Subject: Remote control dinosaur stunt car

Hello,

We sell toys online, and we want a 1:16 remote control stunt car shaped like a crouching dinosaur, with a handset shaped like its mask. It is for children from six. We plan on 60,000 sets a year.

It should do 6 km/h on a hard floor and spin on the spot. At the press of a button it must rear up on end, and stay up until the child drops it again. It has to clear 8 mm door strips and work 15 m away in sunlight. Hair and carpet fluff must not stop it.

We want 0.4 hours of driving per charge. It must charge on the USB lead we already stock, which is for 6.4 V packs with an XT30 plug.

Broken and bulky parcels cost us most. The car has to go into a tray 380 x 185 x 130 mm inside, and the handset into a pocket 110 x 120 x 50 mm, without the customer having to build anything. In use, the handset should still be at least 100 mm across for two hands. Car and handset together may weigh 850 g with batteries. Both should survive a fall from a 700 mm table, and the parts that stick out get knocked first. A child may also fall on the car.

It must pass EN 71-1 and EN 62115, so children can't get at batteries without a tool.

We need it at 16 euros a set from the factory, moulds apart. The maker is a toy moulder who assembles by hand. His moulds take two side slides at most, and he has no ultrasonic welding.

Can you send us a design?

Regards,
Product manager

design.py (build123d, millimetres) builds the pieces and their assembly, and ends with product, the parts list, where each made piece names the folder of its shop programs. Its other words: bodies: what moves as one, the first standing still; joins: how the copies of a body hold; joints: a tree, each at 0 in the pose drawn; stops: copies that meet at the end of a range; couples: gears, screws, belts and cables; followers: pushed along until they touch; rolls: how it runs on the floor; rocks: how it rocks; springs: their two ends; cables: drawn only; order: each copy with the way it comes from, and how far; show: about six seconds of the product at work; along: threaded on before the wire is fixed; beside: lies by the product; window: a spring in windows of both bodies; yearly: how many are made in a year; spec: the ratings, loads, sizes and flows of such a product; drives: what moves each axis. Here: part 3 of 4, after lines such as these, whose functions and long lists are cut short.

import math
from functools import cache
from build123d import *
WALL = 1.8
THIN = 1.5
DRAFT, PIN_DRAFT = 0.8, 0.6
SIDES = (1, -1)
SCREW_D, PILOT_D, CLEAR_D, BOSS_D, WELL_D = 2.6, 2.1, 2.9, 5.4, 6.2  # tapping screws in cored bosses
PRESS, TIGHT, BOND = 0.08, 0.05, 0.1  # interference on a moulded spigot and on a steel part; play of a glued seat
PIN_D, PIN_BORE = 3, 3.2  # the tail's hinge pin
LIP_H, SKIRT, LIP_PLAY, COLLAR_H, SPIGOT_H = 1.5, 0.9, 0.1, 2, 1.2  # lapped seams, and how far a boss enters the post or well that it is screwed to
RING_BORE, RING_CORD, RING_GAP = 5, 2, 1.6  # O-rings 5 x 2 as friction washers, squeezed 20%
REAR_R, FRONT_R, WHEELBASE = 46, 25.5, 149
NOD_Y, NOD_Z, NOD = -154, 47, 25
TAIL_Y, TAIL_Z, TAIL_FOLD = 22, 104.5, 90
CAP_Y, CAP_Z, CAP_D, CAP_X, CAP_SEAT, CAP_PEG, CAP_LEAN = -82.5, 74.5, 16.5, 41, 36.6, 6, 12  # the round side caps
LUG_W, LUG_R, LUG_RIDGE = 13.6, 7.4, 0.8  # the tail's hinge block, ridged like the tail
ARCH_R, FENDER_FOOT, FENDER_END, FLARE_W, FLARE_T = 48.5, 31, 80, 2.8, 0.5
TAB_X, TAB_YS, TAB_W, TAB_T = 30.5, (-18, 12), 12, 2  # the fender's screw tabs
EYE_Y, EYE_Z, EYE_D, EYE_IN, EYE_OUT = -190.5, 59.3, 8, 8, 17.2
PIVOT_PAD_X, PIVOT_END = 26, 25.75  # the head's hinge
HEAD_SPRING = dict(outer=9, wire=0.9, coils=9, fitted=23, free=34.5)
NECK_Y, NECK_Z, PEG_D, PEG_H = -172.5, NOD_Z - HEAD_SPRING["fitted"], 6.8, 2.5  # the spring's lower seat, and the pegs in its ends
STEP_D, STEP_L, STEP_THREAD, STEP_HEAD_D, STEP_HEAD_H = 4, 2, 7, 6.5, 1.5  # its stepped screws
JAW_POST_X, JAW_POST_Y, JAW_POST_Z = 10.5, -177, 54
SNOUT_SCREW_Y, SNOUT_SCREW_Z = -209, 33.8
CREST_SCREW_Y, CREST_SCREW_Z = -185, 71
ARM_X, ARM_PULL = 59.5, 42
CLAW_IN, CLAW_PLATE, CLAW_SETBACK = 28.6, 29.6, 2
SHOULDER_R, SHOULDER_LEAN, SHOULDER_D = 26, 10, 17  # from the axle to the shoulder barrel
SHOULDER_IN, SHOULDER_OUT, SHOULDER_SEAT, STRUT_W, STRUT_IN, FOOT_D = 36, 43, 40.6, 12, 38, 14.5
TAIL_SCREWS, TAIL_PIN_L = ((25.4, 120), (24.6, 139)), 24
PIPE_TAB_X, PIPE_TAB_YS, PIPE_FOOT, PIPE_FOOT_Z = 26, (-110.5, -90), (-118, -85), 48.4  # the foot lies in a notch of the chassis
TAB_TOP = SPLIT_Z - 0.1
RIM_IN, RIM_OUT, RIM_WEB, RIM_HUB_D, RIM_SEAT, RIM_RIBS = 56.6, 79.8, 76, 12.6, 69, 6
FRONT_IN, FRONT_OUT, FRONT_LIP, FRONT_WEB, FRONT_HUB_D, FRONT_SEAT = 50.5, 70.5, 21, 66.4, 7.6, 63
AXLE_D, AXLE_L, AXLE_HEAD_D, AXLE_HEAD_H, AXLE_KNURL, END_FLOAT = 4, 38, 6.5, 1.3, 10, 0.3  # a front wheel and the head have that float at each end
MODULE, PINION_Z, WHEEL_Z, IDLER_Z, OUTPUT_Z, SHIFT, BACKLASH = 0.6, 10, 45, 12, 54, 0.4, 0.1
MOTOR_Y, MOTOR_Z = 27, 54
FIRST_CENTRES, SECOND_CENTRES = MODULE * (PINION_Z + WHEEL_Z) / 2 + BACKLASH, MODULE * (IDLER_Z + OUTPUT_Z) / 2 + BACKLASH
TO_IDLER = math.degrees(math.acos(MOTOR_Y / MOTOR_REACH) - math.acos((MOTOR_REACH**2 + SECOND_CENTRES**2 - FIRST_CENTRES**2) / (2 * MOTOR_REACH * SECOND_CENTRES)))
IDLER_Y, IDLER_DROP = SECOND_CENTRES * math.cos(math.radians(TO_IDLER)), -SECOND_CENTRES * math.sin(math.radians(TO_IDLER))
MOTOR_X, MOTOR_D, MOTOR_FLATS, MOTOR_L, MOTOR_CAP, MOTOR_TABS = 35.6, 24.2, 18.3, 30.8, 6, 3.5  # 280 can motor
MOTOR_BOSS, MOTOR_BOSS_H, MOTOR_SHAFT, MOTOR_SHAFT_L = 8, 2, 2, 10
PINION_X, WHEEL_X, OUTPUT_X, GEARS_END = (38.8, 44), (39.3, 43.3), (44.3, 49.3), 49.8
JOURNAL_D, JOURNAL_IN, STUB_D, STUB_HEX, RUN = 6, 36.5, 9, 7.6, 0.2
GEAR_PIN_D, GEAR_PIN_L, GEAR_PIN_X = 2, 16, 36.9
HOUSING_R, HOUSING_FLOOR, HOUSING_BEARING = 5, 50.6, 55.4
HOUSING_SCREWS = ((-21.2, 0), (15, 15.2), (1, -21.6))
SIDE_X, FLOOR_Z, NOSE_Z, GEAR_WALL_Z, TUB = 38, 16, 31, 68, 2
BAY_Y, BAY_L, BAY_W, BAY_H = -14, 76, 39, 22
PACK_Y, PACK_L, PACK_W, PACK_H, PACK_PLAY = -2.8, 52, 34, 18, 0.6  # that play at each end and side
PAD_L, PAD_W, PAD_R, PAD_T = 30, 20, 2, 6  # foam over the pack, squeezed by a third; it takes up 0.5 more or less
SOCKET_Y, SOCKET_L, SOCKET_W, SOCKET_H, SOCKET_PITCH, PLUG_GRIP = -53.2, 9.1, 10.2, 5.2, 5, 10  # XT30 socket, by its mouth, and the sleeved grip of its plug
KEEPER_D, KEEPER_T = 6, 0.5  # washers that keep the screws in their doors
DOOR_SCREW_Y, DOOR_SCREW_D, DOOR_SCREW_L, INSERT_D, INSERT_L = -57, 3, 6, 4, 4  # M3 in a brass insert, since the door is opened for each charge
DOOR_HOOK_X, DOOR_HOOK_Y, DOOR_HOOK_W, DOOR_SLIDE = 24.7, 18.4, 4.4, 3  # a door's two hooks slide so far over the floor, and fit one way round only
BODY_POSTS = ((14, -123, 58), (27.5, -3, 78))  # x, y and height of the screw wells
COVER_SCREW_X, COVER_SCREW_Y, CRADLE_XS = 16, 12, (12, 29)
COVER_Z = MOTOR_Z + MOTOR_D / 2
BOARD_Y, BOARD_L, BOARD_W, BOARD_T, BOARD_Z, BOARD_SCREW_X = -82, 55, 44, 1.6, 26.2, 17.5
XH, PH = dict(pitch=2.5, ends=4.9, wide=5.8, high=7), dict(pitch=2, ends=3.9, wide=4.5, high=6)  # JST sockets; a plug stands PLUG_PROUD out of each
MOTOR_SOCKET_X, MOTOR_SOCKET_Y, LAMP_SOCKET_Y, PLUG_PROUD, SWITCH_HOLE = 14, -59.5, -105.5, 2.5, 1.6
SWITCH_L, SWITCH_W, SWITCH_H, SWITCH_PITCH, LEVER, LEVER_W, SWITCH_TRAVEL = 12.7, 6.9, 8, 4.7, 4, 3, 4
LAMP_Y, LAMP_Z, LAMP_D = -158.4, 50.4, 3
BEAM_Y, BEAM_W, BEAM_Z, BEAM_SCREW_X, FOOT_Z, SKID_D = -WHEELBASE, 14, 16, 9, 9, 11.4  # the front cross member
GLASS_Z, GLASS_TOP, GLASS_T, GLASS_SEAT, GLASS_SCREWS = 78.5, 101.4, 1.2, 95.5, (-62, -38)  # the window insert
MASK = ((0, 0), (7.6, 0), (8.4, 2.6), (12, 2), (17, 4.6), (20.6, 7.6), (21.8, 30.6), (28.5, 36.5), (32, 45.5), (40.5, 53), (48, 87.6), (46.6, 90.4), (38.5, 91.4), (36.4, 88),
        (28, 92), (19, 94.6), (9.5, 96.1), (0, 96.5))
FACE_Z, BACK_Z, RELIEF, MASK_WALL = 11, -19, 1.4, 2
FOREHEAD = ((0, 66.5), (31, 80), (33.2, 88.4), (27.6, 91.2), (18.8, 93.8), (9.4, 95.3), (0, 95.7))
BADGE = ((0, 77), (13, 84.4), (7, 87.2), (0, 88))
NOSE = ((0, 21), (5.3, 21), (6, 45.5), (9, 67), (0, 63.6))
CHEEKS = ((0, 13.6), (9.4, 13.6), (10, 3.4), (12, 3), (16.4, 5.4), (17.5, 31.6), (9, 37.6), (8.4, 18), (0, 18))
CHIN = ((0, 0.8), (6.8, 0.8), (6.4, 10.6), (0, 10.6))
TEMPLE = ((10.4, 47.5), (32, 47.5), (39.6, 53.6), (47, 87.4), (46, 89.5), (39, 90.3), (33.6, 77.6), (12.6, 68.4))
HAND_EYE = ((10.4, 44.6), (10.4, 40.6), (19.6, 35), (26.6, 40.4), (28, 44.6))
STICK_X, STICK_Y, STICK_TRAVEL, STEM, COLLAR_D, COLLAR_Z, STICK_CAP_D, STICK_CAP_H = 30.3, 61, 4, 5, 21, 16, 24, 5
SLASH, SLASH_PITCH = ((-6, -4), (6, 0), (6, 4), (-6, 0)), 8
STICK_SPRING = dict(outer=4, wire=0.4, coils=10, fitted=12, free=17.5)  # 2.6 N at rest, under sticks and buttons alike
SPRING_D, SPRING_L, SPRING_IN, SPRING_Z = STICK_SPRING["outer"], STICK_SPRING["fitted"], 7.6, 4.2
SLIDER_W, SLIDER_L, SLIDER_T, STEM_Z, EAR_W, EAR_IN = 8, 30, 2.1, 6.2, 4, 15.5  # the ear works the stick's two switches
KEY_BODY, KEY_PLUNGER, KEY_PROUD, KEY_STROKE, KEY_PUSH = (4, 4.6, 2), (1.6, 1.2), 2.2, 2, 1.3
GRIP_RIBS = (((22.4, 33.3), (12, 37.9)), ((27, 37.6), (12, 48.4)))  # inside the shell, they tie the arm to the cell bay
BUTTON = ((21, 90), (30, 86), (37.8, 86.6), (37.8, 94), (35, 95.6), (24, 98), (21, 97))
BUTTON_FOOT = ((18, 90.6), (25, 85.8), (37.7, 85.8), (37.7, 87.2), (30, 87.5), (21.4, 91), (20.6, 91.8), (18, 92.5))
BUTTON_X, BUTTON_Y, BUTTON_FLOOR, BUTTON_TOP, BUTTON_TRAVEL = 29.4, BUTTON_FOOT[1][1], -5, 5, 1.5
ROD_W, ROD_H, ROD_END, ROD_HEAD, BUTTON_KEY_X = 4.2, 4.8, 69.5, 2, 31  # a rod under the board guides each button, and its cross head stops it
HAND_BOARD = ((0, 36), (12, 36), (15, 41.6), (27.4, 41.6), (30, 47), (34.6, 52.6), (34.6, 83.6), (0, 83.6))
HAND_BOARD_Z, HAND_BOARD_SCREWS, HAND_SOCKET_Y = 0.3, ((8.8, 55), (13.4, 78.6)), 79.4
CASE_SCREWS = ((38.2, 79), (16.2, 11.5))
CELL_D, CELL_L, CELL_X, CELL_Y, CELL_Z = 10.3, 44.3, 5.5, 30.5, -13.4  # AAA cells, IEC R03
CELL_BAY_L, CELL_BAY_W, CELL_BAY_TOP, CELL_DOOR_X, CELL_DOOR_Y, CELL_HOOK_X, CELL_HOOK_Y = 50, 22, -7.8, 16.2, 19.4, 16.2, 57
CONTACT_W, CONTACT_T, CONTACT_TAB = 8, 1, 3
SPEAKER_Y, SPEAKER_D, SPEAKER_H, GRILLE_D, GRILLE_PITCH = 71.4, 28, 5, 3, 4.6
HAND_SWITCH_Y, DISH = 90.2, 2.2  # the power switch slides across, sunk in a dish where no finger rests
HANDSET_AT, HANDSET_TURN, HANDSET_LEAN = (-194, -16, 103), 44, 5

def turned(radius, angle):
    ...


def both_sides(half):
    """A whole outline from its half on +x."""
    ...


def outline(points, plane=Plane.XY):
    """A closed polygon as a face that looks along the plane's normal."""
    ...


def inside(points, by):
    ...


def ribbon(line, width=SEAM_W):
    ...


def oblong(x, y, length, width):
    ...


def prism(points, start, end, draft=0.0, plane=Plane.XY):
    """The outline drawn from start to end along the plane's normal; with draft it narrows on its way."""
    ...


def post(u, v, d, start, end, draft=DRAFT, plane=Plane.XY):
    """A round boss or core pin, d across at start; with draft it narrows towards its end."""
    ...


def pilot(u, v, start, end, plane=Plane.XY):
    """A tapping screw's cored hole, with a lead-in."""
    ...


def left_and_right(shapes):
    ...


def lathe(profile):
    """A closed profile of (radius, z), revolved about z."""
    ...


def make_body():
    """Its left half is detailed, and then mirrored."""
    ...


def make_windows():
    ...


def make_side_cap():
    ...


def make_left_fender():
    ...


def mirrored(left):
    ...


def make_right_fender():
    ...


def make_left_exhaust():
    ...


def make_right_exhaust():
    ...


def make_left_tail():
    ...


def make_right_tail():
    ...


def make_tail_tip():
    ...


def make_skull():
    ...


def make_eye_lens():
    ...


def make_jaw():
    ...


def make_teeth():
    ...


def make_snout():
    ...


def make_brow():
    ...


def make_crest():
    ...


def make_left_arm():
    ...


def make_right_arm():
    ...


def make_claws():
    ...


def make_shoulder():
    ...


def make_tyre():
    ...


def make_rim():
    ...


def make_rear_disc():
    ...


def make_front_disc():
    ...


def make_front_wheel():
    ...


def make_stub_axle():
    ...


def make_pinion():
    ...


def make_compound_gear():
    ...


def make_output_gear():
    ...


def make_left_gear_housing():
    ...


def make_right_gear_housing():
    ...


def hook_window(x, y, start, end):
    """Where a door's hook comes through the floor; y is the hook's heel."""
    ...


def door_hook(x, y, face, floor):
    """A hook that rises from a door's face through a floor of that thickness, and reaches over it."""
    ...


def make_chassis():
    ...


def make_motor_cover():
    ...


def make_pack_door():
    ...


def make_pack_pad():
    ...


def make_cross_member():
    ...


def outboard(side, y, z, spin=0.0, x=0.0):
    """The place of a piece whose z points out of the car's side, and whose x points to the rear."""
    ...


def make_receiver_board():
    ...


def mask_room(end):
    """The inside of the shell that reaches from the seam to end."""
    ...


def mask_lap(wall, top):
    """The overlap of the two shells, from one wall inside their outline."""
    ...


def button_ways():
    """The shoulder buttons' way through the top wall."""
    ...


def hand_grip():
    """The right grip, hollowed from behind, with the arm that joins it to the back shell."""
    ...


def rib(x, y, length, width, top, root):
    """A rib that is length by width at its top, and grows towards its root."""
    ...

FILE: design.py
def make_handset_face():
    ceiling, spring_x, reach = FACE_Z - THIN, STICK_X - SPRING_IN, SLIDER_L / 2
    bosses = [*((x, y, -SPIGOT_H) for x, y in CASE_SCREWS), *((x, y, HAND_BOARD_Z + BOARD_T) for x, y in HAND_BOARD_SCREWS)]
    with BuildPart() as cage:  # holds the stick's spring, and its two rails keep the slider down at both ends
        add([rib(spring_x, STICK_Y, SPRING_D + 2.4, SPRING_L + 2.4, SPRING_Z + 0.05, ceiling + 0.5), rib(spring_x, STICK_Y + 2, 1.2, 2 * reach + 3, SPRING_Z + 0.05, ceiling + 0.5)])
        add(prism(oblong(spring_x, STICK_Y, SPRING_D + 0.3, SPRING_L), SPRING_Z, ceiling, PIN_DRAFT), mode=Mode.SUBTRACT)
        add(rib(spring_x, STICK_Y, 1.1, SPRING_L + 1, SPRING_Z + SPRING_D / 2 + 0.15, ceiling + 0.5))
    with BuildPart() as face:
        add(prism(both_sides(MASK), 0, FACE_Z, 1.5))
        add([*(prism(both_sides(plate), FACE_Z, FACE_Z + RELIEF, 14) for plate in (FOREHEAD, NOSE, CHEEKS, CHIN)),
             *left_and_right([prism(TEMPLE, FACE_Z, FACE_Z + RELIEF * 0.6, 14)])])
        add(left_and_right([post(STICK_X, STICK_Y, COLLAR_D, FACE_Z, COLLAR_Z, 2)]))
        add([mask_room(FACE_Z), prism(both_sides(BADGE), FACE_Z + RELIEF - 0.7, 20), *button_ways(),
             *left_and_right([post(STICK_X, STICK_Y, COLLAR_D - 3.4, FACE_Z, COLLAR_Z, -1), prism(HAND_EYE, 5, 20),
                              prism(oblong(STICK_X, STICK_Y, STEM + 0.4, STEM + 2 * STICK_TRAVEL), 5, 20)])], mode=Mode.SUBTRACT)  # the slot's ends stop the stick
        tie = rib(CASE_SCREWS[1][0] + 2.4, CASE_SCREWS[1][1], 2.4, 3, 0, ceiling + 0.5)
        start = STEM / 2 + 1.6 + STICK_TRAVEL
        guides = [rib(spring_x + s * (SLIDER_W / 2 + RUN + 0.55), STICK_Y + end * (start + stop) / 2, 1.1, stop - start, SPRING_Z - SLIDER_T, ceiling + 0.5)
                  for s in SIDES for end, stop in ((1, reach + STICK_TRAVEL), (-1, reach - 0.4))]
        add(left_and_right([cage.part, *guides, tie, *(post(x, y, BOSS_D - 0.4, z, ceiling + 0.5, -PIN_DRAFT) for x, y, z in bosses),
                            rib(SWITCH_PITCH / 2, HAND_SWITCH_Y - 0.5, 1.2, SWITCH_W - 1, BACK_Z + THIN + DISH + SWITCH_H + TIGHT, ceiling + 0.5)]))  # it backs the power switch
        add([mask_lap(SKIRT, LIP_H + RUN), *left_and_right([pilot(x, y, z, ceiling) for x, y, z in bosses])], mode=Mode.SUBTRACT)
    return face.part


def button_channel(root):
    """The ribs that guide a button's rod, stop it both ways, and seat its spring."""
    top, stop, seat, head = BUTTON_FLOOR + ROD_H, BUTTON_Y - BUTTON_TRAVEL, ROD_END - SPRING_L, ROD_END + ROD_HEAD
    spans = ((head + TIGHT, stop - TIGHT), (seat - 1.3, ROD_END - BUTTON_TRAVEL - 0.4))
    walls = [rib(BUTTON_X + s * (ROD_W / 2 + 0.8), (a + b) / 2, 1.2, b - a, top, root) for s in SIDES for a, b in spans]
    return [*walls, rib(BUTTON_X, seat - 0.7, ROD_W + 1.6, 1.3, top, root), rib(BUTTON_X, (seat + stop - 1) / 2, 1.2, stop - seat, BUTTON_FLOOR - 0.1, root)]


def make_handset_back():
    floor, bay = BACK_Z + THIN, oblong(0, CELL_Y, CELL_BAY_W + 0.4, CELL_BAY_L + 0.4)
    root, shell, bed = floor - 0.5, prism(inside(both_sides(MASK), 0.7), 0, BACK_Z, 1.5), floor + DISH
    grille = [(GRILLE_PITCH * (i + j / 2), SPEAKER_Y + GRILLE_PITCH * j * math.sqrt(3) / 2) for i in range(-2, 3) for j in range(-2, 3) if abs(i + j) < 3]
    with BuildPart() as back:
        add([prism(both_sides(MASK), 0, BACK_Z, 1.5), mask_lap(SKIRT + LIP_PLAY, LIP_H)])
        add([mask_room(BACK_Z), *button_ways()], mode=Mode.SUBTRACT)
        add([prism(inside(bay, -1.4), root, CELL_BAY_TOP + THIN, DRAFT), post(0, SPEAKER_Y, SPEAKER_D + 2.6, root, floor + 3, 0),
             prism(oblong(0, HAND_SWITCH_Y, SWITCH_L + 3, SWITCH_W + 2.6), root, bed + 3, DRAFT),
             *left_and_right([hand_grip(), *(prism(ribbon(line, 1.2), -THIN, root, -PIN_DRAFT) for line in GRIP_RIBS), *button_channel(root),
                              post(CELL_DOOR_X, CELL_DOOR_Y, BOSS_D - 0.4, BACK_Z + 9.5, root, -PIN_DRAFT), rib(CELL_DOOR_X, CELL_DOOR_Y - 3.6, 3, 4, BACK_Z + 9, root),
                              *(post(x, y, WELL_D + 1.6, 0, root, -PIN_DRAFT) & shell for x, y in CASE_SCREWS)])])
        add([prism(bay, BACK_Z, CELL_BAY_TOP, DRAFT), post(0, SPEAKER_Y, SPEAKER_D + 0.1, floor + 1, bed + 4, 0), post(0, SPEAKER_Y, SPEAKER_D - 4, floor, floor + 1, 0),
             prism(oblong(0, HAND_SWITCH_Y, SWITCH_L + BOND, SWITCH_W + BOND), bed, bed + 4), prism(oblong(0, HAND_SWITCH_Y, SWITCH_L + 1.4, SWITCH_W), BACK_Z, BACK_Z + DISH, 15),
             prism(oblong(0, HAND_SWITCH_Y, LEVER + SWITCH_TRAVEL + 1, LEVER_W + 1), BACK_Z, bed),
             *(post(x, y, GRILLE_D, -25, floor, 0) for x, y in grille),
             *left_and_right([pilot(CELL_DOOR_X, CELL_DOOR_Y, BACK_Z, BACK_Z + 8),
                              hook_window(CELL_HOOK_X, CELL_HOOK_Y, BACK_Z, floor + 1),
                              *(post(x, y, WELL_D - 0.9, -SPIGOT_H - THIN, BACK_Z, -PIN_DRAFT) for x, y in CASE_SCREWS),
                              *(post(x, y, BOSS_D - 0.4 + LIP_PLAY, -SPIGOT_H, 0, -8) for x, y in CASE_SCREWS),
                              *(prism(oblong(CELL_X, CELL_Y + s * (CELL_BAY_L - CONTACT_T) / 2, CONTACT_TAB - TIGHT, CONTACT_T), CELL_BAY_TOP - 0.5, 0) for s in SIDES)])],
            mode=Mode.SUBTRACT)
        add(left_and_right([post(x, y, CLEAR_D, -4, 1, 0) for x, y in CASE_SCREWS]), mode=Mode.SUBTRACT)
        # shoulders beside each plus contact keep a reversed cell off it
        for s in SIDES:
            x, end = s * CELL_X, CELL_Y + s * CELL_BAY_L / 2
            guard = prism(oblong(x + s * 0.3, end - s * 0.9, 2 * CELL_X + 0.6, 3), CELL_BAY_TOP, CELL_Z - 2, DRAFT)
            ways = [prism(oblong(x, y, w, long), CELL_BAY_TOP, BACK_Z, -PIN_DRAFT) for y, w, long in ((end - s * 0.5, CONTACT_W + 0.3, CONTACT_T + 0.2), (end - s * 2, 6.6, 3))]
            add(guard.cut(*ways))
    return back.part


def make_cell_door():
    with BuildPart() as door:
        with BuildSketch(Plane.XY.offset(BACK_Z)):
            with Locations((0, CELL_Y)):
                RectangleRounded(CELL_BAY_W + 3, CELL_BAY_L + 3, 1.5)
            with Locations((0, CELL_HOOK_Y - 3.5)):
                RectangleRounded(2 * CELL_HOOK_X + DOOR_HOOK_W + 2.4, 7, 1)
            with Locations((0, CELL_DOOR_Y)):
                SlotCenterToCenter(2 * CELL_DOOR_X, KEEPER_D + 2.8)
            with Locations((CELL_DOOR_X, CELL_DOOR_Y), (-CELL_DOOR_X, CELL_DOOR_Y)):
                Circle(CLEAR_D / 2, mode=Mode.SUBTRACT)
        extrude(amount=-WALL)
        add([prism(oblong(k * (CELL_BAY_W / 2 - 0.7), CELL_Y + DOOR_SLIDE / 2, 1.3, CELL_BAY_L - DOOR_SLIDE - 3.6), BACK_Z, BACK_Z + 2.4, 2) for k in (-1, 0, 1)])  # ribs beside the cells
        add([door_hook(s * CELL_HOOK_X, CELL_HOOK_Y, BACK_Z, THIN) for s in SIDES])
        add([post(s * CELL_DOOR_X, CELL_DOOR_Y, KEEPER_D + 0.4, BACK_Z, BACK_Z - KEEPER_T, 0) for s in SIDES], mode=Mode.SUBTRACT)
    return door.part


def make_slider():
    with BuildPart() as slider:
        with BuildSketch(Plane.XY.offset(SPRING_Z - 0.1 - SLIDER_T)):
            with Locations((-SPRING_IN, 0)):
                RectangleRounded(SLIDER_W, SLIDER_L, 0.6)
            with Locations((-EAR_IN - 1.2, 0)):
                Rectangle(EAR_IN - SPRING_IN, EAR_W, align=(Align.MIN, Align.CENTER))
            Rectangle(STEM + 2.6, STEM + 2.6)
            with Locations((-SPRING_IN, 0)):
                Rectangle(SPRING_D + 0.3, SPRING_L, mode=Mode.SUBTRACT)
        extrude(amount=SLIDER_T)
        add(prism(oblong(0, 0, STEM + 2.6, STEM + 2.6), SPRING_Z - 0.1, FACE_Z - THIN - RUN, PIN_DRAFT))  # takes the cap's stem and its screw
        add([prism(oblong(0, 0, STEM, STEM), STEM_Z, FACE_Z, -PIN_DRAFT), post(0, 0, BOSS_D, 0, STEM_Z - THIN, PIN_DRAFT), post(0, 0, CLEAR_D, 0, FACE_Z, 0)], mode=Mode.SUBTRACT)
    return slider.part


@cache
def make_right_cap():
    foot = STEM_Z - COLLAR_Z - RUN
    with BuildPart() as cap:
        add(post(0, 0, STICK_CAP_D, 0, STICK_CAP_H, 1))
        fillet(cap.edges().group_by(Axis.Z)[-1], 1.2)
        add(post(0, 0, STICK_CAP_D - 3, 0, STICK_CAP_H - WALL, 1), mode=Mode.SUBTRACT)
        add(prism(oblong(0, 0, STEM + 0.1, STEM + 0.1), STICK_CAP_H - 1, foot, PIN_DRAFT))
        add([pilot(0, 0, foot, 2), *(prism([(x, y + s * SLASH_PITCH / 2) for x, y in SLASH], STICK_CAP_H - 0.5, 9) for s in SIDES)], mode=Mode.SUBTRACT)
    return cap.part


def make_left_cap():
    return mirrored(make_right_cap())

@cache
def make_right_button():
    with BuildPart() as button:
        add(prism(BUTTON, BUTTON_FLOOR, BUTTON_TOP, 1))
        add(prism(inside(BUTTON, 1.4), BUTTON_FLOOR, BUTTON_TOP - THIN, 1), mode=Mode.SUBTRACT)
        rod = ((0, BUTTON_Y + 1), (ROD_W / 2, BUTTON_Y + 1), (ROD_W / 2, ROD_END + ROD_HEAD), (ROD_W / 2 + 1.4, ROD_END + ROD_HEAD), (ROD_W / 2 + 1.4, ROD_END), (0, ROD_END))
        add([prism(BUTTON_FOOT, BUTTON_FLOOR, BUTTON_TOP, PIN_DRAFT), prism([(BUTTON_X + x, y) for x, y in both_sides(rod) if x], BUTTON_FLOOR, BUTTON_FLOOR + ROD_H, PIN_DRAFT)])
        add(prism(oblong(BUTTON_X, (BUTTON_Y + ROD_END + ROD_HEAD) / 2, ROD_W - 2.5, BUTTON_Y - ROD_END - ROD_HEAD), BUTTON_FLOOR + ROD_H, BUTTON_FLOOR + THIN, 1), mode=Mode.SUBTRACT)
    return button.part


def make_left_button():
    return mirrored(make_right_button())


@cache
def make_right_lens():
    ceiling = FACE_Z - THIN
    with BuildPart() as lens:
        add([prism(inside(HAND_EYE, -0.9), ceiling - 1.1, ceiling), prism(inside(HAND_EYE, BOND / 2), ceiling, FACE_Z),
             prism(inside(HAND_EYE, BOND / 2), FACE_Z, FACE_Z + 0.8, 60)])
    return lens.part


def make_left_lens():
    return mirrored(make_right_lens())


def hand_switches():
    """(x, y of its face, the way its plunger points along y) of the three switches on the board's right half: stick ahead, stick back, button."""
    reach = EAR_W / 2 + STICK_TRAVEL - KEY_PUSH + KEY_PROUD
    return (*((STICK_X - EAR_IN, STICK_Y + s * reach, -s) for s in SIDES), (BUTTON_KEY_X, BUTTON_Y - BUTTON_TRAVEL + KEY_PUSH - KEY_PROUD, 1))


def make_handset_board():
    with BuildPart() as board:
        with BuildSketch():
            add(outline(both_sides(HAND_BOARD)))
            with Locations(*((s * x, y) for x, y in HAND_BOARD_SCREWS for s in SIDES)):
                Circle(CLEAR_D / 2, mode=Mode.SUBTRACT)
        extrude(amount=BOARD_T)
    return board.part


def make_spring(outer, wire, fitted, **_):
    with BuildPart() as spring:
        add(post(0, 0, outer, 0, fitted, 0))
        add(post(0, 0, outer - 2 * wire, 0, fitted, 0), mode=Mode.SUBTRACT)
    return spring.part


def make_stick_spring():
    return make_spring(**STICK_SPRING)


def make_head_spring():
    return make_spring(**HEAD_SPRING)


# ================================================================ bought pieces
def make_screw(length=8):
    """Pan-head tapping screw with a cross recess."""
    with BuildPart() as screw:
        add(lathe(((0, -length), (0.25, -length), (SCREW_D / 2, 2.08 - length), (SCREW_D / 2, 0), (2.45, 0), (2.45, 1.25), (1.65, 2.16), (0, 2.16))))
        add([prism(oblong(0, 0, *size), 1, 3) for size in ((2.6, 0.6), (0.6, 2.6))], mode=Mode.SUBTRACT)
    return screw.part


def make_head_screw():
    """A stepped tapping screw: its shoulder is drawn tight on the chassis, and the head turns on it."""
    r, step, head, tip = SCREW_D / 2, STEP_D / 2, STEP_HEAD_D / 2, -STEP_L - STEP_THREAD
    with BuildPart() as screw:
        add(lathe(((0, tip), (r - 0.4, tip), (r, tip + 0.8), (r, -STEP_L), (step, -STEP_L), (step, 0), (head, 0), (head, 0.8), (step, STEP_HEAD_H), (0, STEP_HEAD_H))))
        add([prism(oblong(0, 0, *size), 0.3, 3) for size in ((2.6, 0.6), (0.6, 2.6))], mode=Mode.SUBTRACT)
    return screw.part


def make_door_screw():
    """ISO 7045, M3 x 6."""
    with BuildPart() as screw:
        add(lathe(((0, -DOOR_SCREW_L), (DOOR_SCREW_D / 2, -DOOR_SCREW_L), (DOOR_SCREW_D / 2, 0), (2.8, 0), (2.8, 1.5), (1.8, 2.4), (0, 2.4))))
        add([prism(oblong(0, 0, *size), 1, 3) for size in ((3, 0.7), (0.7, 3))], mode=Mode.SUBTRACT)
    return screw.part


def make_insert():
    with BuildPart() as insert:
        add(lathe(((DOOR_SCREW_D / 2, -INSERT_L), (INSERT_D / 2, -INSERT_L), (INSERT_D / 2, 0), (DOOR_SCREW_D / 2, 0))))
    return insert.part


def make_pin(d, length):
    with BuildPart() as pin:
        add(post(0, 0, d, 0, length, 0))
        chamfer(pin.edges().filter_by(GeomType.CIRCLE), d / 10)
    return pin.part


def make_friction_ring():
    with BuildPart() as ring:
        Torus((RING_BORE + RING_CORD) / 2, RING_CORD / 2)
    return ring.part


def make_washer(bore, d, thick):
    with BuildPart() as washer:
        add(lathe(((bore / 2, 0), (d / 2, 0), (d / 2, thick), (bore / 2, thick))))
    return washer.part


def make_motor():
    with BuildPart() as motor:
        for shrink, start, end in ((0, 0, MOTOR_CAP - MOTOR_L), (1, MOTOR_CAP - MOTOR_L, -MOTOR_L)):  # the can, and its plastic end cap
            add(post(0, 0, MOTOR_D - shrink, start, end, 0) & prism(oblong(0, 0, 30, MOTOR_FLATS - shrink), start, end))
        fillet(motor.edges().group_by(Axis.Z)[-1], 0.9)
        add([post(0, 0, MOTOR_BOSS, 0, MOTOR_BOSS_H, 0), post(0, 0, MOTOR_BOSS, -MOTOR_L, -MOTOR_L - MOTOR_TABS / 2, 0),
             *(prism(oblong(s * MOTOR_D / 3, 0, 0.4, 2.4), -MOTOR_L, -MOTOR_L - MOTOR_TABS) for s in SIDES)])
        add(post(0, 0, MOTOR_SHAFT + 0.04, -3, 3, 0), mode=Mode.SUBTRACT)
    return motor.part


def make_motor_shaft():
    with BuildPart() as shaft:
        add(post(0, 0, MOTOR_SHAFT, -2.9, MOTOR_SHAFT_L, 0))
        chamfer(shaft.edges().group_by(Axis.Z)[-1], 0.2)
    return shaft.part


def make_motor_capacitor():
    """A ceramic disc whose two legs reach the motor's terminals; in the motor's frame."""
    z = -MOTOR_L - 2.6
    with BuildPart() as capacitor:
        add(Solid.make_cylinder(2.3, 1.6, Plane((0, 7, z - 0.8))))
        for s in SIDES:
            leg = Vector(s * MOTOR_D / 3, 1.2, z) - Vector(s, 6, z)
            add(Solid.make_cylinder(0.25, leg.length, Plane((s, 6, z), z_dir=leg)))
        add([prism(oblong(s * MOTOR_D / 3, 0, 2, 2.4), z - 1, z + 1) for s in SIDES], mode=Mode.SUBTRACT)
    return capacitor.part


def make_pack():
    with BuildPart() as pack:
        with BuildSketch(Plane.XZ):
            RectangleRounded(PACK_W, PACK_H, 3)
        extrude(amount=PACK_L / 2, both=True)
    return pack.part


def plug_outline(wall):
    """Two corners are cut off, so that it goes in one way round only."""
    x, y = SOCKET_W / 2, SOCKET_H / 2
    return inside(((-x, -y), (x - 1.5, -y), (x, 1.5 - y), (x, y - 1.5), (x - 1.5, y), (-x, y)), wall)


def make_pack_socket():
    """It lies flat on the board; z runs in at its mouth."""
    with BuildPart() as socket:
        add(prism(oblong(0, 0, SOCKET_W, SOCKET_H), 0, SOCKET_L))
        add(prism(plug_outline(0.7), 0, 5.5), mode=Mode.SUBTRACT)
    return socket.part


def make_pack_plug():
    with BuildPart() as plug:
        add([prism(plug_outline(0), -PLUG_GRIP, 0), prism(plug_outline(0.7 - TIGHT / 2), 0, 5.4)])
    return plug.part


def socket_outline(pins, pitch, ends, wide, **_):
    """A JST socket's outside, and the room in it; one corner is cut off, so that the plug goes in one way round only."""
    long = (pins - 1) * pitch + ends
    x, y = long / 2 - 0.8, wide / 2 - 0.7
    return oblong(0, 0, long, wide), ((-x, -y), (x, -y), (x, y - 0.8), (x - 0.8, y), (-x, y))


def make_socket(pins, series):
    body, room = socket_outline(pins, **series)
    with BuildPart() as socket:
        add(prism(body, 0, series["high"]))
        add(prism(room, 1.8, series["high"]), mode=Mode.SUBTRACT)
    return socket.part


def make_plug(pins, series):
    body, room = socket_outline(pins, **series)
    with BuildPart() as plug:
        add([prism(inside(room, -TIGHT / 2), 1.9, series["high"]), prism(inside(body, 0.2), series["high"], series["high"] + PLUG_PROUD)])
    return plug.part


def make_slide_switch():
    with BuildPart() as switch:
        add([prism(oblong(0, 0, SWITCH_W, SWITCH_L), 0, SWITCH_H), *(prism(oblong(0, k * SWITCH_PITCH, 1.2, 0.5), 0, -3.2) for k in (-1, 0, 1))])
        add(prism(oblong(0, 0, LEVER_W + 0.1, LEVER + SWITCH_TRAVEL), SWITCH_H - 2, SWITCH_H), mode=Mode.SUBTRACT)
    return switch.part


def make_switch_lever():
    with BuildPart() as lever:
        add(prism(oblong(0, -SWITCH_TRAVEL / 2, LEVER_W, LEVER), SWITCH_H - 1.95, SWITCH_H + LEVER))
    return lever.part


def make_key_switch():
    """Its face lies at y = 0, and its plunger points to +y."""
    wide, long, high = KEY_BODY
    with BuildPart() as switch:
        add(prism(oblong(0, -long / 2, wide, long), 0, high))
        add(prism(oblong(0, 0, KEY_PLUNGER[0] + 0.1, 2 * (KEY_STROKE + 1)), (high - KEY_PLUNGER[1] - 0.1) / 2, (high + KEY_PLUNGER[1] + 0.1) / 2), mode=Mode.SUBTRACT)
    return switch.part


def make_key_plunger():
    with BuildPart() as plunger:
        add(prism(oblong(0, (KEY_PROUD - 1) / 2, KEY_PLUNGER[0], KEY_PROUD + 1), (KEY_BODY[2] - KEY_PLUNGER[1]) / 2, (KEY_BODY[2] + KEY_PLUNGER[1]) / 2))
    return plunger.part


def make_lamp():
    with BuildPart() as lamp:
        add([post(0, 0, 3.8, 0, 1, 0), post(0, 0, LAMP_D, 1, 3.66, 0), *(prism(oblong(s * 1.25, 0, 0.5, 0.5), 0, -4) for s in SIDES)])
        with Locations((0, 0, 3.66)):
            Sphere(LAMP_D / 2)
    return lamp.part


def make_cell():
    with BuildPart() as cell:
        add(lathe(((0, 0), (4.75, 0), (CELL_D / 2, 0.5), (CELL_D / 2, 42.6), (4.75, 43.1), (1.85, 43.1), (1.85, CELL_L), (0, CELL_L))))
    return cell.part


def make_cell_contact(reach):
    """A plate with a barbed solder tab, and a dome or a conical spring that reaches the cell; z along the cell."""
    with BuildPart() as contact:
        add([prism(oblong(0, 0, CONTACT_W, 2 * (CELL_BAY_TOP - CELL_Z)), 0, CONTACT_T), prism(oblong(0, 5, CONTACT_TAB, 10), 0, CONTACT_T),
             post(0, 0, 6, CONTACT_T, CONTACT_T + reach, 20)])
    return contact.part


def make_speaker():
    with BuildPart() as speaker:
        add(lathe(((0, 1.6), (SPEAKER_D / 2 - 2, 0), (SPEAKER_D / 2, 0), (SPEAKER_D / 2, 1.2), (11, 2.6), (6.75, 2.6), (6.75, SPEAKER_H), (0, SPEAKER_H))))
    return speaker.part


# ================================================================ places
def upwards(x, y, z):
    """The place of a screw that is driven in from below."""
    return Location((x, y, z), (180, 0, 0))


def arm_place(side):
    return Location((side * ARM_X, -WHEELBASE, FRONT_R), (90 - ARM_PULL, 0, 0))


HANDSET = Location(HANDSET_AT, (0, 0, HANDSET_TURN)) * Rot(90, 0, HANDSET_LEAN)
HAND_SWITCH_Z = BACK_Z + THIN + DISH + SWITCH_H
HAND_SWITCH = HANDSET * upwards(0, HAND_SWITCH_Y, HAND_SWITCH_Z) * Rot(0, 0, 90)
HAND_SOCKET = HANDSET * upwards(0, HAND_SOCKET_Y, HAND_BOARD_Z)
HAND_KEYS = [(s * x, y, way) for s in SIDES for x, y, way in hand_switches()]
KEY_PLACES = [HANDSET * Location((x, y, HAND_BOARD_Z + BOARD_T), (0, 0, 90 - 90 * way)) for x, y, way in HAND_KEYS]
ROD_SPRING_Z = BUTTON_FLOOR + SPRING_D / 2
CAR_SWITCH = upwards(0, BOARD_Y, BOARD_Z)
SHOULDER_Y, SHOULDER_Z = -WHEELBASE + turned(SHOULDER_R, 90 + SHOULDER_LEAN)[0], FRONT_R + turned(SHOULDER_R, 90 + SHOULDER_LEAN)[1]
SOCKET_Z, BOARD_TOP = BOARD_Z - SOCKET_H / 2, BOARD_Z + BOARD_T
PACK_SOCKET = Location((0, SOCKET_Y, SOCKET_Z), (90, 0, 0))
MOTOR_SOCKETS, LAMP_SOCKET = [Pos(s * MOTOR_SOCKET_X, MOTOR_SOCKET_Y, BOARD_TOP) for s in SIDES], Pos(0, LAMP_SOCKET_Y, BOARD_TOP)
TO_MOTOR = math.degrees(math.asin((MOTOR_Z - REAR_R + IDLER_DROP) / FIRST_CENTRES))  # the line of centres from idler to motor
PINION_TURN = TO_MOTOR + 180 / PINION_Z + (TO_MOTOR - TO_IDLER) * WHEEL_Z / PINION_Z
PLUS_REACH = 0.8
MINUS_REACH = CELL_BAY_L - 2 * CONTACT_T - CELL_L - PLUS_REACH


def in_handset(x, y, z):
    return tuple((HANDSET * Pos(x, y, z)).position)


def along_bay(side, end, start):
    """A place on a cell's axis, start from that end of the bay, looking at the other end."""
    return HANDSET * Location(Plane((side * CELL_X, CELL_Y + end * (CELL_BAY_L / 2 - start), CELL_Z), x_dir=(end, 0, 0), z_dir=(0, -end, 0)))


def motor_place(side):
    return outboard(side, MOTOR_Y, MOTOR_Z, 0, MOTOR_X) * Rot(0, 0, -90)


if __name__ == "__main__":
    screw, long_screw, head_screw, ring = make_screw(), make_screw(12), make_head_screw(), make_friction_ring()
    keeper = make_washer(SCREW_D + 0.05, KEEPER_D, KEEPER_T)
    motor, motor_shaft, capacitor, switch, lever = make_motor(), make_motor_shaft(), make_motor_capacitor(), make_slide_switch(), make_switch_lever()
    pinion, compound_gear, output_gear, gear_pin = make_pinion(), make_compound_gear(), make_output_gear(), make_pin(GEAR_PIN_D, GEAR_PIN_L)
    rim, tyre, rear_disc, front_wheel, front_disc, stub_axle = make_rim(), make_tyre(), make_rear_disc(), make_front_wheel(), make_front_disc(), make_stub_axle()
    shoulder, claws, side_cap, eye_lens = make_shoulder(), make_claws(), make_side_cap(), make_eye_lens()
    slider, stick_spring, cell = make_slider(), make_stick_spring(), make_cell()
    key_switch, key_plunger = make_key_switch(), make_key_plunger()
    motor_socket, motor_plug = make_socket(2, XH), make_plug(2, XH)
    plus_contact, minus_contact = make_cell_contact(PLUS_REACH), make_cell_contact(MINUS_REACH)
    assembly = Compound(children=[
        Location() * make_chassis(),  # Chassis-1
        *[motor_place(s) * motor for s in SIDES],  # Motor
        *[motor_place(s) * motor_shaft for s in SIDES],  # Motor shaft
        *[motor_place(s) * capacitor for s in SIDES],  # Motor capacitor
        *[outboard(s, MOTOR_Y, MOTOR_Z, PINION_TURN) * pinion for s in SIDES],  # Pinion
        Location() * make_motor_cover(),  # Motor cover-1
        *[Location((s * COVER_SCREW_X, COVER_SCREW_Y, COVER_Z + WALL)) * screw for s in SIDES],  # Cover screw
        *[outboard(s, IDLER_Y, REAR_R - IDLER_DROP, 0, GEAR_PIN_X) * gear_pin for s in SIDES],  # Gear pin
        *[outboard(s, IDLER_Y, REAR_R - IDLER_DROP, TO_IDLER) * compound_gear for s in SIDES],  # Compound gear
        *[outboard(s, 0, REAR_R, TO_IDLER) * output_gear for s in SIDES],  # Output gear
        outboard(1, 0, REAR_R) * make_left_gear_housing(),  # Left gear housing-1
        outboard(-1, 0, REAR_R) * make_right_gear_housing(),  # Right gear housing-1
        *[outboard(s, y, REAR_R + z, 0, HOUSING_FLOOR + THIN) * screw for s in SIDES for y, z in HOUSING_SCREWS],  # Housing screw
        *[outboard(s, 0, REAR_R, TO_IDLER) * rim for s in SIDES],  # Rim
        *[outboard(s, 0, REAR_R) * tyre for s in SIDES],  # Tyre
        *[outboard(s, 0, REAR_R, 0, RIM_SEAT + WALL) * screw for s in SIDES],  # Wheel screw
        *[outboard(s, 0, REAR_R, TO_IDLER, RIM_WEB) * rear_disc for s in SIDES],  # Rear disc
        upwards(0, BOARD_Y, BOARD_Z + BOARD_T) * make_receiver_board(),  # Receiver board-1
        *[Location((s * BOARD_SCREW_X, BOARD_Y, BOARD_Z + BOARD_T)) * screw for s in SIDES],  # Board screw
        *[place * switch for place in (CAR_SWITCH, HAND_SWITCH)],  # Slide switch
        *[place * lever for place in (CAR_SWITCH, HAND_SWITCH)],  # Switch lever
        *[place * motor_socket for place in MOTOR_SOCKETS],  # Motor socket
        *[place * motor_plug for place in MOTOR_SOCKETS],  # Motor plug
        LAMP_SOCKET * make_socket(2, PH),  # Lamp socket-1
        LAMP_SOCKET * make_plug(2, PH),  # Lamp plug-1
        Location((0, LAMP_Y, LAMP_Z), (90, 0, 0)) * make_lamp(),  # Lamp-1
        Location((0, PACK_Y, FLOOR_Z + BAY_H - PAD_T), (0, 0, 90)) * make_pack_pad(),  # Pack pad-1
        Location((0, PACK_Y, FLOOR_Z + PACK_H / 2)) * make_pack(),  # Pack-1
        PACK_SOCKET * make_pack_socket(),  # Pack socket-1
        PACK_SOCKET * make_pack_plug(),  # Pack plug-1
        Location() * make_pack_door(),  # Pack door-1
        upwards(0, DOOR_SCREW_Y, FLOOR_Z) * make_insert(),  # Door insert-1
        upwards(0, DOOR_SCREW_Y, FLOOR_Z - WALL) * make_door_screw(),  # Door screw-1
        upwards(0, DOOR_SCREW_Y, FLOOR_Z) * make_washer(DOOR_SCREW_D + 0.05, KEEPER_D, KEEPER_T),  # Door washer-1
        Location() * make_cross_member(),  # Cross member-1
        *[upwards(s * BEAM_SCREW_X, BEAM_Y, NOSE_Z - WALL) * screw for s in SIDES],  # Beam screw
        *[outboard(s, -WHEELBASE, FRONT_R, 90 + SHOULDER_LEAN) * shoulder for s in SIDES],  # Shoulder
        arm_place(1) * make_left_arm(),  # Left arm-1
        arm_place(-1) * make_right_arm(),  # Right arm-1
        *[outboard(-s, SHOULDER_Y, SHOULDER_Z, 0, THIN - SHOULDER_SEAT) * screw for s in SIDES],  # Shoulder screw
        *[arm_place(s) * claws for s in SIDES],  # Claws
        *[arm_place(s) * upwards(0, 0, CLAW_PLATE) * screw for s in SIDES],  # Claw screw
        *[outboard(s, -WHEELBASE, FRONT_R) * front_wheel for s in SIDES],  # Front wheel
        *[outboard(s, -WHEELBASE, FRONT_R, 0, FRONT_SEAT + END_FLOAT) * stub_axle for s in SIDES],  # Stub axle
        *[outboard(s, -WHEELBASE, FRONT_R, 0, FRONT_WEB) * front_disc for s in SIDES],  # Front disc
        Location() * make_left_exhaust(),  # Left exhaust-1
        Location() * make_right_exhaust(),  # Right exhaust-1
        *[Location((s * PIPE_TAB_X, y, TAB_TOP)) * long_screw for s in SIDES for y in PIPE_TAB_YS],  # Exhaust screw
        Location() * make_body(),  # Body-1
        *[upwards(s * x, y, z - WALL) * screw for x, y, z in BODY_POSTS for s in SIDES],  # Body screw
        Location() * make_windows(),  # Windows-1
        *[upwards(0, y, GLASS_SEAT - THIN) * screw for y in GLASS_SCREWS],  # Window screw
        *[Location(Plane((s * CAP_SEAT, CAP_Y, CAP_Z), x_dir=(0, s, 0), z_dir=(s, 0, 0))) * side_cap for s in SIDES],  # Side cap
        Location() * make_left_fender(),  # Left fender-1
        Location() * make_right_fender(),  # Right fender-1
        *[upwards(s * TAB_X, y, FENDER_END) * screw for s in SIDES for y in TAB_YS],  # Fender screw
        Location() * make_left_tail(),  # Left tail-1
        Location() * make_right_tail(),  # Right tail-1
        Location() * make_tail_tip(),  # Tail tip-1
        *[outboard(-1, y, z, 0, SPIGOT_H + THIN) * screw for y, z in TAIL_SCREWS],  # Tail screw
        outboard(1, TAIL_Y, TAIL_Z, 0, -TAIL_PIN_L / 2) * make_pin(PIN_D, TAIL_PIN_L),  # Tail pin-1
        *[outboard(s, TAIL_Y, TAIL_Z, 0, (LUG_W + RING_GAP) / 2) * ring for s in SIDES],  # Tail ring
        Location() * make_skull(),  # Skull-1
        *[outboard(s, EYE_Y, EYE_Z, 0, EYE_IN) * eye_lens for s in SIDES],  # Eye lens
        Location() * make_brow(),  # Brow-1
        Location() * make_crest(),  # Crest-1
        upwards(0, CREST_SCREW_Y, CREST_SCREW_Z - THIN) * screw,  # Crest screw-1
        Location() * make_snout(),  # Snout-1
        Location() * make_teeth(),  # Teeth-1
        Location() * make_jaw(),  # Jaw-1
        upwards(0, SNOUT_SCREW_Y, SNOUT_SCREW_Z - 4.4) * long_screw,  # Snout screw-1
        *[upwards(s * JAW_POST_X, JAW_POST_Y, JAW_POST_Z - THIN) * screw for s in SIDES],  # Jaw screw
        *[outboard(s, NOD_Y, NOD_Z, 0, PIVOT_END + STEP_L) * head_screw for s in SIDES],  # Head screw
        Pos(0, NECK_Y, NECK_Z) * make_head_spring(),  # Head spring-1
        HANDSET * make_handset_face(),  # Handset face-1
        HANDSET * make_right_lens(),  # Right lens-1
        HANDSET * make_left_lens(),  # Left lens-1
        *[HANDSET * Location((s * STICK_X, STICK_Y, 0), (0, 0, 90 - 90 * s)) * slider for s in SIDES],  # Slider
        *[HANDSET * Location((s * (STICK_X - SPRING_IN), STICK_Y + SPRING_L / 2, SPRING_Z), (90, 0, 0)) * stick_spring for s in SIDES],  # Stick spring
        HANDSET * Pos(STICK_X, STICK_Y, COLLAR_Z + RUN) * make_right_cap(),  # Right cap-1
        HANDSET * Pos(-STICK_X, STICK_Y, COLLAR_Z + RUN) * make_left_cap(),  # Left cap-1
        *[HANDSET * upwards(s * STICK_X, STICK_Y, STEM_Z - THIN) * screw for s in SIDES],  # Stick screw
        HANDSET * Pos(0, 0, HAND_BOARD_Z) * make_handset_board(),  # Handset board-1
        *[HANDSET * upwards(s * x, y, HAND_BOARD_Z) * screw for x, y in HAND_BOARD_SCREWS for s in SIDES],  # Handset board screw
        *[place * key_switch for place in KEY_PLACES],  # Control switch
        *[place * key_plunger for place in KEY_PLACES],  # Control plunger
        HAND_SOCKET * make_socket(4, PH),  # Handset socket-1
        HAND_SOCKET * make_plug(4, PH),  # Handset plug-1
        HANDSET * make_right_button(),  # Right button-1
        HANDSET * make_left_button(),  # Left button-1
        *[HANDSET * Location((s * BUTTON_X, ROD_END, ROD_SPRING_Z), (90, 0, 0)) * stick_spring for s in SIDES],  # Button spring
        HANDSET * make_handset_back(),  # Handset back-1
        HANDSET * Pos(0, SPEAKER_Y, BACK_Z + THIN + 1) * make_speaker(),  # Speaker-1
        *[HANDSET * upwards(s * x, y, -SPIGOT_H - THIN) * screw for x, y in CASE_SCREWS for s in SIDES],  # Case screw
        *[along_bay(s, s, 0) * plus_contact for s in SIDES],  # Plus contact
        *[along_bay(s, -s, 0) * minus_contact for s in SIDES],  # Minus contact
        *[along_bay(s, -s, CONTACT_T + MINUS_REACH) * cell for s in SIDES],  # Cell
        HANDSET * make_cell_door(),  # Cell door-1
        *[HANDSET * upwards(s * CELL_DOOR_X, CELL_DOOR_Y, BACK_Z - WALL) * screw for s in SIDES],  # Cell door screw
        *[HANDSET * upwards(s * CELL_DOOR_X, CELL_DOOR_Y, BACK_Z) * keeper for s in SIDES],  # Cell door washer
    ])


# ================================================================ product
GREEN, GREY, LIGHT, DARK, BLACK = "#1f9e3e plastic", "#707274 plastic", "#bdbdb8 plastic", "#4c5051 plastic", "#1a1a1a plastic"
TINTED, WHITE = "#1d8c8c plastic", "#ece9df plastic"
LEFT_RIGHT = ((1, "left", 1), (2, "right", -1))  # copy number, name and side
UP, DOWN, AHEAD, BACK = (0, 0, 1), (0, 0, -1), (0, -1, 0), (0, 1, 0)
MOTOR = "small brushed DC motor 280, 6 V, 9500 rpm"
KEY = "side-push detector switch for boards, body 4 x 4.6 x 2, closes at 0.5 of 2 mm travel, 0.35 N"
SWITCH = "power slide switch for boards, 1 pole 2 ways, 3 A, body 12.7 x 6.9 x 8"


def made(name, finish, material="ABS"):
    return {name: {"folder": name.lower().replace(" ", "_"), "material": material, "finish": finish}}


def retainer(screw):
    return {"bought": f"nylon retaining washer for {screw} screws, {KEEPER_D} x {KEEPER_T}", "material": "PA6", "finish": WHITE}


def connector(name, kind, grams):
    return {f"{name} {half}": {"bought": f"JST {kind}, keyed {half}", "material": "PA6", "finish": WHITE, "grams": grams} for half in ("socket", "plug")}


def copies(name, count):
    return [f"{name}-{k + 1}" for k in range(count)]


def put(names, way, travel):
    return {"put": [names] if isinstance(names, str) else names, "from": way, "travel": travel}


def hooked(names, slid, lifted):
    """A door comes up to its seat, and then slides its hooks home."""
    return {"put": [names], "path": [[DOOR_SLIDE * v for v in slid], [15 * v for v in lifted]]}


def group(name, first, *steps):
    return {"group": name, "steps": [{"put": [first] if isinstance(first, str) else first}, *steps]}


def hand_way(x, y, z):
    return tuple(round(v, 6) for v in Vector(in_handset(x, y, z)) - Vector(HANDSET_AT))


def wire(colour, *points, d=1.3):
    return {"d": d, "finish": f"{colour} plastic", "through": [["car", at, way] for at, way in points]}


def hand_wire(colour, *points):
    return wire(colour, *((in_handset(*at), hand_way(*way)) for at, way in points), d=0.8)


def hinge(name, at, axis=(1, 0, 0), **more):
    return {"name": name, "type": "hinge", "on": "car", "moves": name, "at": at, "axis": axis, **more}


def slide(name, at, axis, travel, **more):
    return {"name": name, "type": "slide", "on": "car", "moves": name, "at": at, "axis": axis, "range": travel, **more}


FACE, REAR, BROWWARDS, CHINWARDS = hand_way(0, 0, 1), hand_way(0, 0, -1), hand_way(0, 1, 0), hand_way(0, -1, 0)
CLAW_WAY = (0, turned(1, ARM_PULL)[0], -turned(1, ARM_PULL)[1])
TERMINAL_X, SOLDER_Z = MOTOR_X - MOTOR_L - 1.8, CELL_Z + 9
KEY_DRIVERS = [name for n, side in ((1, "Right"), (2, "Left")) for name in (f"Slider-{n}", f"Slider-{n}", f"{side} button-1")]
PLUG_Y, HAND_PLUG_Z = SOCKET_Y + PLUG_GRIP, HAND_BOARD_Z - PH["high"] - PLUG_PROUD

product = {
    "name": "Remote-control dinosaur stunt car with handset",
    "yearly": 60000,
    "pieces": {
        **{k: v for name in ("Chassis", "Body", "Skull", "Jaw", "Left tail", "Right tail", "Pack door", "Handset face", "Handset back",
                             "Cell door") for k, v in made(name, GREEN).items()},
        **{k: v for name in ("Left fender", "Right fender", "Side cap", "Rear disc", "Front disc", "Left cap", "Right cap", "Left button", "Right button") for k,
           v in made(name, GREY).items()},
        **{k: v for name in ("Left arm", "Right arm", "Shoulder", "Snout") for k, v in made(name, LIGHT).items()},
        **{k: v for name in ("Claws", "Cross member", "Left gear housing", "Right gear housing", "Motor cover") for k, v in made(name, DARK).items()},
        **{k: v for name in ("Windows", "Brow", "Rim", "Front wheel") for k, v in made(name, BLACK).items()},
        **{k: v for name in ("Eye lens", "Teeth", "Left lens", "Right lens") for k, v in made(name, TINTED, "PC").items()},
        **{k: v for name in ("Pinion", "Output gear", "Slider") for k, v in made(name, WHITE, "acetal (POM)").items()},
        **made("Compound gear", WHITE, "PA6"), **made("Tyre", "black rubber", "TPE"), **made("Crest", "#d6ac3c paint"),
        **made("Left exhaust", "#c6c8ca paint"), **made("Right exhaust", "#c6c8ca paint"),
        **made("Stub axle", "zinc steel", "cold-heading steel C10C"), **made("Tail tip", "#1f9e3e rubber", "TPE"), **made("Pack pad", "black foam", "foam"),
        **made("Stick spring", "steel", "stainless steel 304"), "Button spring": {"folder": "stick_spring", "material": "stainless steel 304", "finish": "steel"},
        **made("Head spring", "steel", "stainless steel 304"),
        **made("Receiver board", "green", "FR4"), **made("Handset board", "green", "FR4"),
        **{f"{name} screw": {"bought": "TAPPING 2.6x8"} for name in ("Cover", "Housing", "Wheel", "Board", "Beam", "Shoulder", "Claw", "Body", "Window", "Fender",
                                                                     "Tail", "Crest", "Jaw", "Stick", "Handset board", "Case", "Cell door")},
        **{f"{name} screw": {"bought": "TAPPING 2.6x12"} for name in ("Exhaust", "Snout")},
        "Door screw": {"bought": f"ISO7045 M{DOOR_SCREW_D}x{DOOR_SCREW_L}"}, "Door insert": {"bought": f"INSERT M{DOOR_SCREW_D}x{INSERT_L}"},
        "Head screw": {"bought": f"stepped tapping screw {SCREW_D} x {STEP_THREAD}, shoulder {STEP_D} x {STEP_L}", "material": "steel", "finish": "blackened steel",
                       "threads": [{"male": True, "d": SCREW_D, "pitch": -1.17, "from": [0, 0, -STEP_L], "to": [0, 0, -STEP_L - STEP_THREAD]}]},
        "Door washer": retainer(f"M{DOOR_SCREW_D}"), "Cell door washer": retainer(SCREW_D),
        "Gear pin": {"bought": f"ISO2338 {GEAR_PIN_D}x{GEAR_PIN_L}"},
        "Tail pin": {"bought": f"ISO2338 {PIN_D}x{TAIL_PIN_L}"},
        "Tail ring": {"bought": f"ORING {RING_BORE}x{RING_CORD}"},
        "Motor": {"bought": MOTOR, "material": "steel", "finish": "zinc steel", "grams": 42},
        "Motor shaft": {"bought": MOTOR, "material": "steel", "finish": "steel", "grams": 0.3},
        "Motor capacitor": {"bought": "ceramic disc capacitor 100 nF 50 V", "material": "ceramic", "finish": "#c8703a plastic", "grams": 0.2},
        "Slide switch": {"bought": SWITCH, "material": "zinc steel", "finish": "zinc steel", "grams": 1.5},
        "Switch lever": {"bought": SWITCH, "material": "pom", "finish": "black plastic", "grams": 0.3},
        "Control switch": {"bought": KEY, "material": "PA6", "finish": "black plastic", "grams": 0.05},
        "Control plunger": {"bought": KEY, "material": "pom", "finish": WHITE, "grams": 0.01},
        **connector("Motor", "XH 2 pins, 3 A", 0.3), **connector("Lamp", "PH 2 pins, 2 A", 0.15), **connector("Handset", "PH 4 pins, 2 A", 0.25),
        "Lamp": {"bought": "LED 3", "finish": "clear"},
        "Pack": {"bought": "LiFePO4 battery pack 6.4 V 700 mAh, 10 C (7 A), with protection board (opens at 12 A) and thermistor", "material": "lithium cells in a sleeve",
                 "finish": "#2a5bb8 plastic", "grams": 50},
        "Pack socket": {"bought": "XT30PW keyed socket for boards, right-angled, with two mounting legs, 15 A", "material": "PA6", "finish": "#e8c020 plastic", "grams": 1.3},
        "Pack plug": {"bought": "XT30 keyed plug with sleeve, 2 pins, 15 A", "material": "PA6", "finish": "#e8c020 plastic", "grams": 0.9},
        "Cell": {"bought": "CELL AAA"},
        "Plus contact": {"bought": "AAA battery contact plate with dome and solder tab", "material": "steel", "finish": "nickel", "grams": 0.3},
        "Minus contact": {"bought": "AAA battery contact plate with conical spring and solder tab", "material": "steel", "finish": "nickel", "grams": 0.4},
        "Speaker": {"bought": "mylar toy loudspeaker, 28 across, 8 ohm, 0.5 W", "material": "zinc steel", "finish": "zinc steel", "grams": 5.5},
    },

    "bodies": {
        "car": ["Chassis-1"],
        **{f"{name} wheel": [f"{piece}-{n}" for piece in ("Output gear", "Rim", "Tyre", "Wheel screw", "Rear disc")] for n, name, s in LEFT_RIGHT},
        **{f"{name} idler": [f"Compound gear-{n}"] for n, name, s in LEFT_RIGHT},
        **{f"{name} rotor": [f"Motor shaft-{n}", f"Pinion-{n}"] for n, name, s in LEFT_RIGHT},
        **{f"{name} front wheel": [f"Front wheel-{n}", f"Front disc-{n}"] for n, name, s in LEFT_RIGHT},
        "head": ["Skull-1", "Jaw-1", "Snout-1", "Teeth-1", "Brow-1", "Crest-1", "Crest screw-1", "Snout screw-1", *copies("Jaw screw", 2), *copies("Eye lens", 2)],
        "tail": ["Left tail-1", "Right tail-1", "Tail tip-1", "Tail pin-1", *copies("Tail screw", 2), *copies("Tail ring", 2)],
        "car switch": ["Switch lever-1"],
        "handset switch": ["Switch lever-2"],
        **{f"{name} stick": [f"Slider-{3 - n}", f"{name.title()} cap-1", f"Stick screw-{3 - n}"] for n, name, s in LEFT_RIGHT},
        **{f"{name} button": [f"{name.title()} button-1"] for n, name, s in LEFT_RIGHT},
        **{f"plunger {k + 1}": [plunger] for k, plunger in enumerate(copies("Control plunger", 6))},
    },
    "joins": [
        *([f"{a}-{n}", f"{b}-{n}", how] for n in (1, 2) for a, b, how in (("Pinion", "Motor shaft", "press"), ("Tyre", "Rim", "press"), ("Rear disc", "Rim", "snap"),
                                                                          ("Front disc", "Front wheel", "snap"), ("Motor capacitor", "Motor", "solder"))),
        *([f"{a}-{n}", f"{b}-1", "press"] for n in (1, 2) for a, b in (("Stub axle", "Cross member"), ("Shoulder", "Cross member"))),
        *([f"{a} contact-{n}", "Handset back-1", "press"] for n in (1, 2) for a in ("Plus", "Minus")),
        *([f"{name} plug-{n}", f"{name} socket-{n}", "press"] for name, n in (("Pack", 1), ("Motor", 1), ("Motor", 2), ("Lamp", 1), ("Handset", 1))),
        *([part, "Receiver board-1", "solder"] for part in ("Slide switch-1", "Pack socket-1", "Lamp socket-1", *copies("Motor socket", 2))),
        *([part, "Handset board-1", "solder"] for part in ("Handset socket-1", *copies("Control switch", 6))),
        ["Door insert-1", "Chassis-1", "press"],  # pressed in hot
        ["Pack pad-1", "Chassis-1", "glue"],  # self-adhesive
        # solvent cement
        *([f"{a}-{n}", f"{b}-1", "glue"] for n in (1, 2) for a, b in (("Side cap", "Body"), ("Eye lens", "Skull"))),
        ["Right lens-1", "Handset face-1", "glue"], ["Left lens-1", "Handset face-1", "glue"],
        # hot melt, each in its seat
        ["Lamp-1", "Chassis-1", "glue"], ["Speaker-1", "Handset back-1", "glue"],
    ],
    "joints": [
        *(joint for n, name, s in LEFT_RIGHT for joint in (
            hinge(f"{name} wheel", (s * OUTPUT_X[1], 0, REAR_R)),
            hinge(f"{name} idler", (s * WHEEL_X[1], IDLER_Y, REAR_R - IDLER_DROP)),
            hinge(f"{name} rotor", (s * MOTOR_X, MOTOR_Y, MOTOR_Z)),
            hinge(f"{name} front wheel", (s * FRONT_IN, -WHEELBASE, FRONT_R)),
            slide(f"{name} stick", in_handset(-s * STICK_X, STICK_Y, FACE_Z), BROWWARDS, [-STICK_TRAVEL, STICK_TRAVEL]),
            slide(f"{name} button", in_handset(-s * BUTTON_X, BUTTON_Y, 0), CHINWARDS, [0, BUTTON_TRAVEL]))),
        *(slide(f"plunger {k + 1}", in_handset(x, y, HAND_BOARD_Z + BOARD_T + 1), hand_way(0, -way, 0), [0, KEY_STROKE]) for k, (x, y, way) in enumerate(HAND_KEYS)),
        # On four wheels the chin meets the floor at 14 degrees, and the spring lifts it again; the head nods fully only when the nose is off the floor.
        hinge("head", (0, NOD_Y, NOD_Z), range=[0, NOD], lifted=True),
        hinge("tail", (0, TAIL_Y, TAIL_Z), (-1, 0, 0), range=[0, TAIL_FOLD], holds_by=["Tail ring-1", "Body-1"]),
        slide("car switch", (0, BOARD_Y, FLOOR_Z), AHEAD, [0, SWITCH_TRAVEL], holds_by=["Switch lever-1", "Slide switch-1"]),
        slide("handset switch", in_handset(0, HAND_SWITCH_Y, BACK_Z), hand_way(-1, 0, 0), [0, SWITCH_TRAVEL], holds_by=["Switch lever-2", "Slide switch-2"]),
    ],
    "stops": [
        {"joint": "head", "at": 0, "between": ["Jaw-1", "Chassis-1"]}, {"joint": "head", "at": NOD, "between": ["Skull-1", "Cross member-1"]},
        {"joint": "tail", "at": 0, "between": ["Left tail-1", "Body-1"]}, {"joint": "tail", "at": TAIL_FOLD, "between": ["Left tail-1", "Body-1"]},
        *({"joint": f"{name} stick", "at": end * STICK_TRAVEL, "between": [f"{name.title()} cap-1", "Handset face-1"]} for n, name, s in LEFT_RIGHT for end in SIDES),
        *({"joint": f"{name} button", "at": end, "between": [f"{name.title()} button-1", "Handset back-1"]} for n, name, s in LEFT_RIGHT for end in (0, BUTTON_TRAVEL)),
    ],
    "followers": [{"joint": f"plunger {k + 1}", "between": [f"Control plunger-{k + 1}", driver], "toward": -1} for k, driver in enumerate(KEY_DRIVERS)],
    "couples": [couple for n, name, s in LEFT_RIGHT for couple in (
        {"follows": f"{name} idler", "drive": f"{name} wheel", "ratio": -OUTPUT_Z / IDLER_Z, "between": [f"Compound gear-{n}", f"Output gear-{n}"]},
        {"follows": f"{name} rotor", "drive": f"{name} idler", "ratio": -WHEEL_Z / PINION_Z, "between": [f"Pinion-{n}", f"Compound gear-{n}"]})],
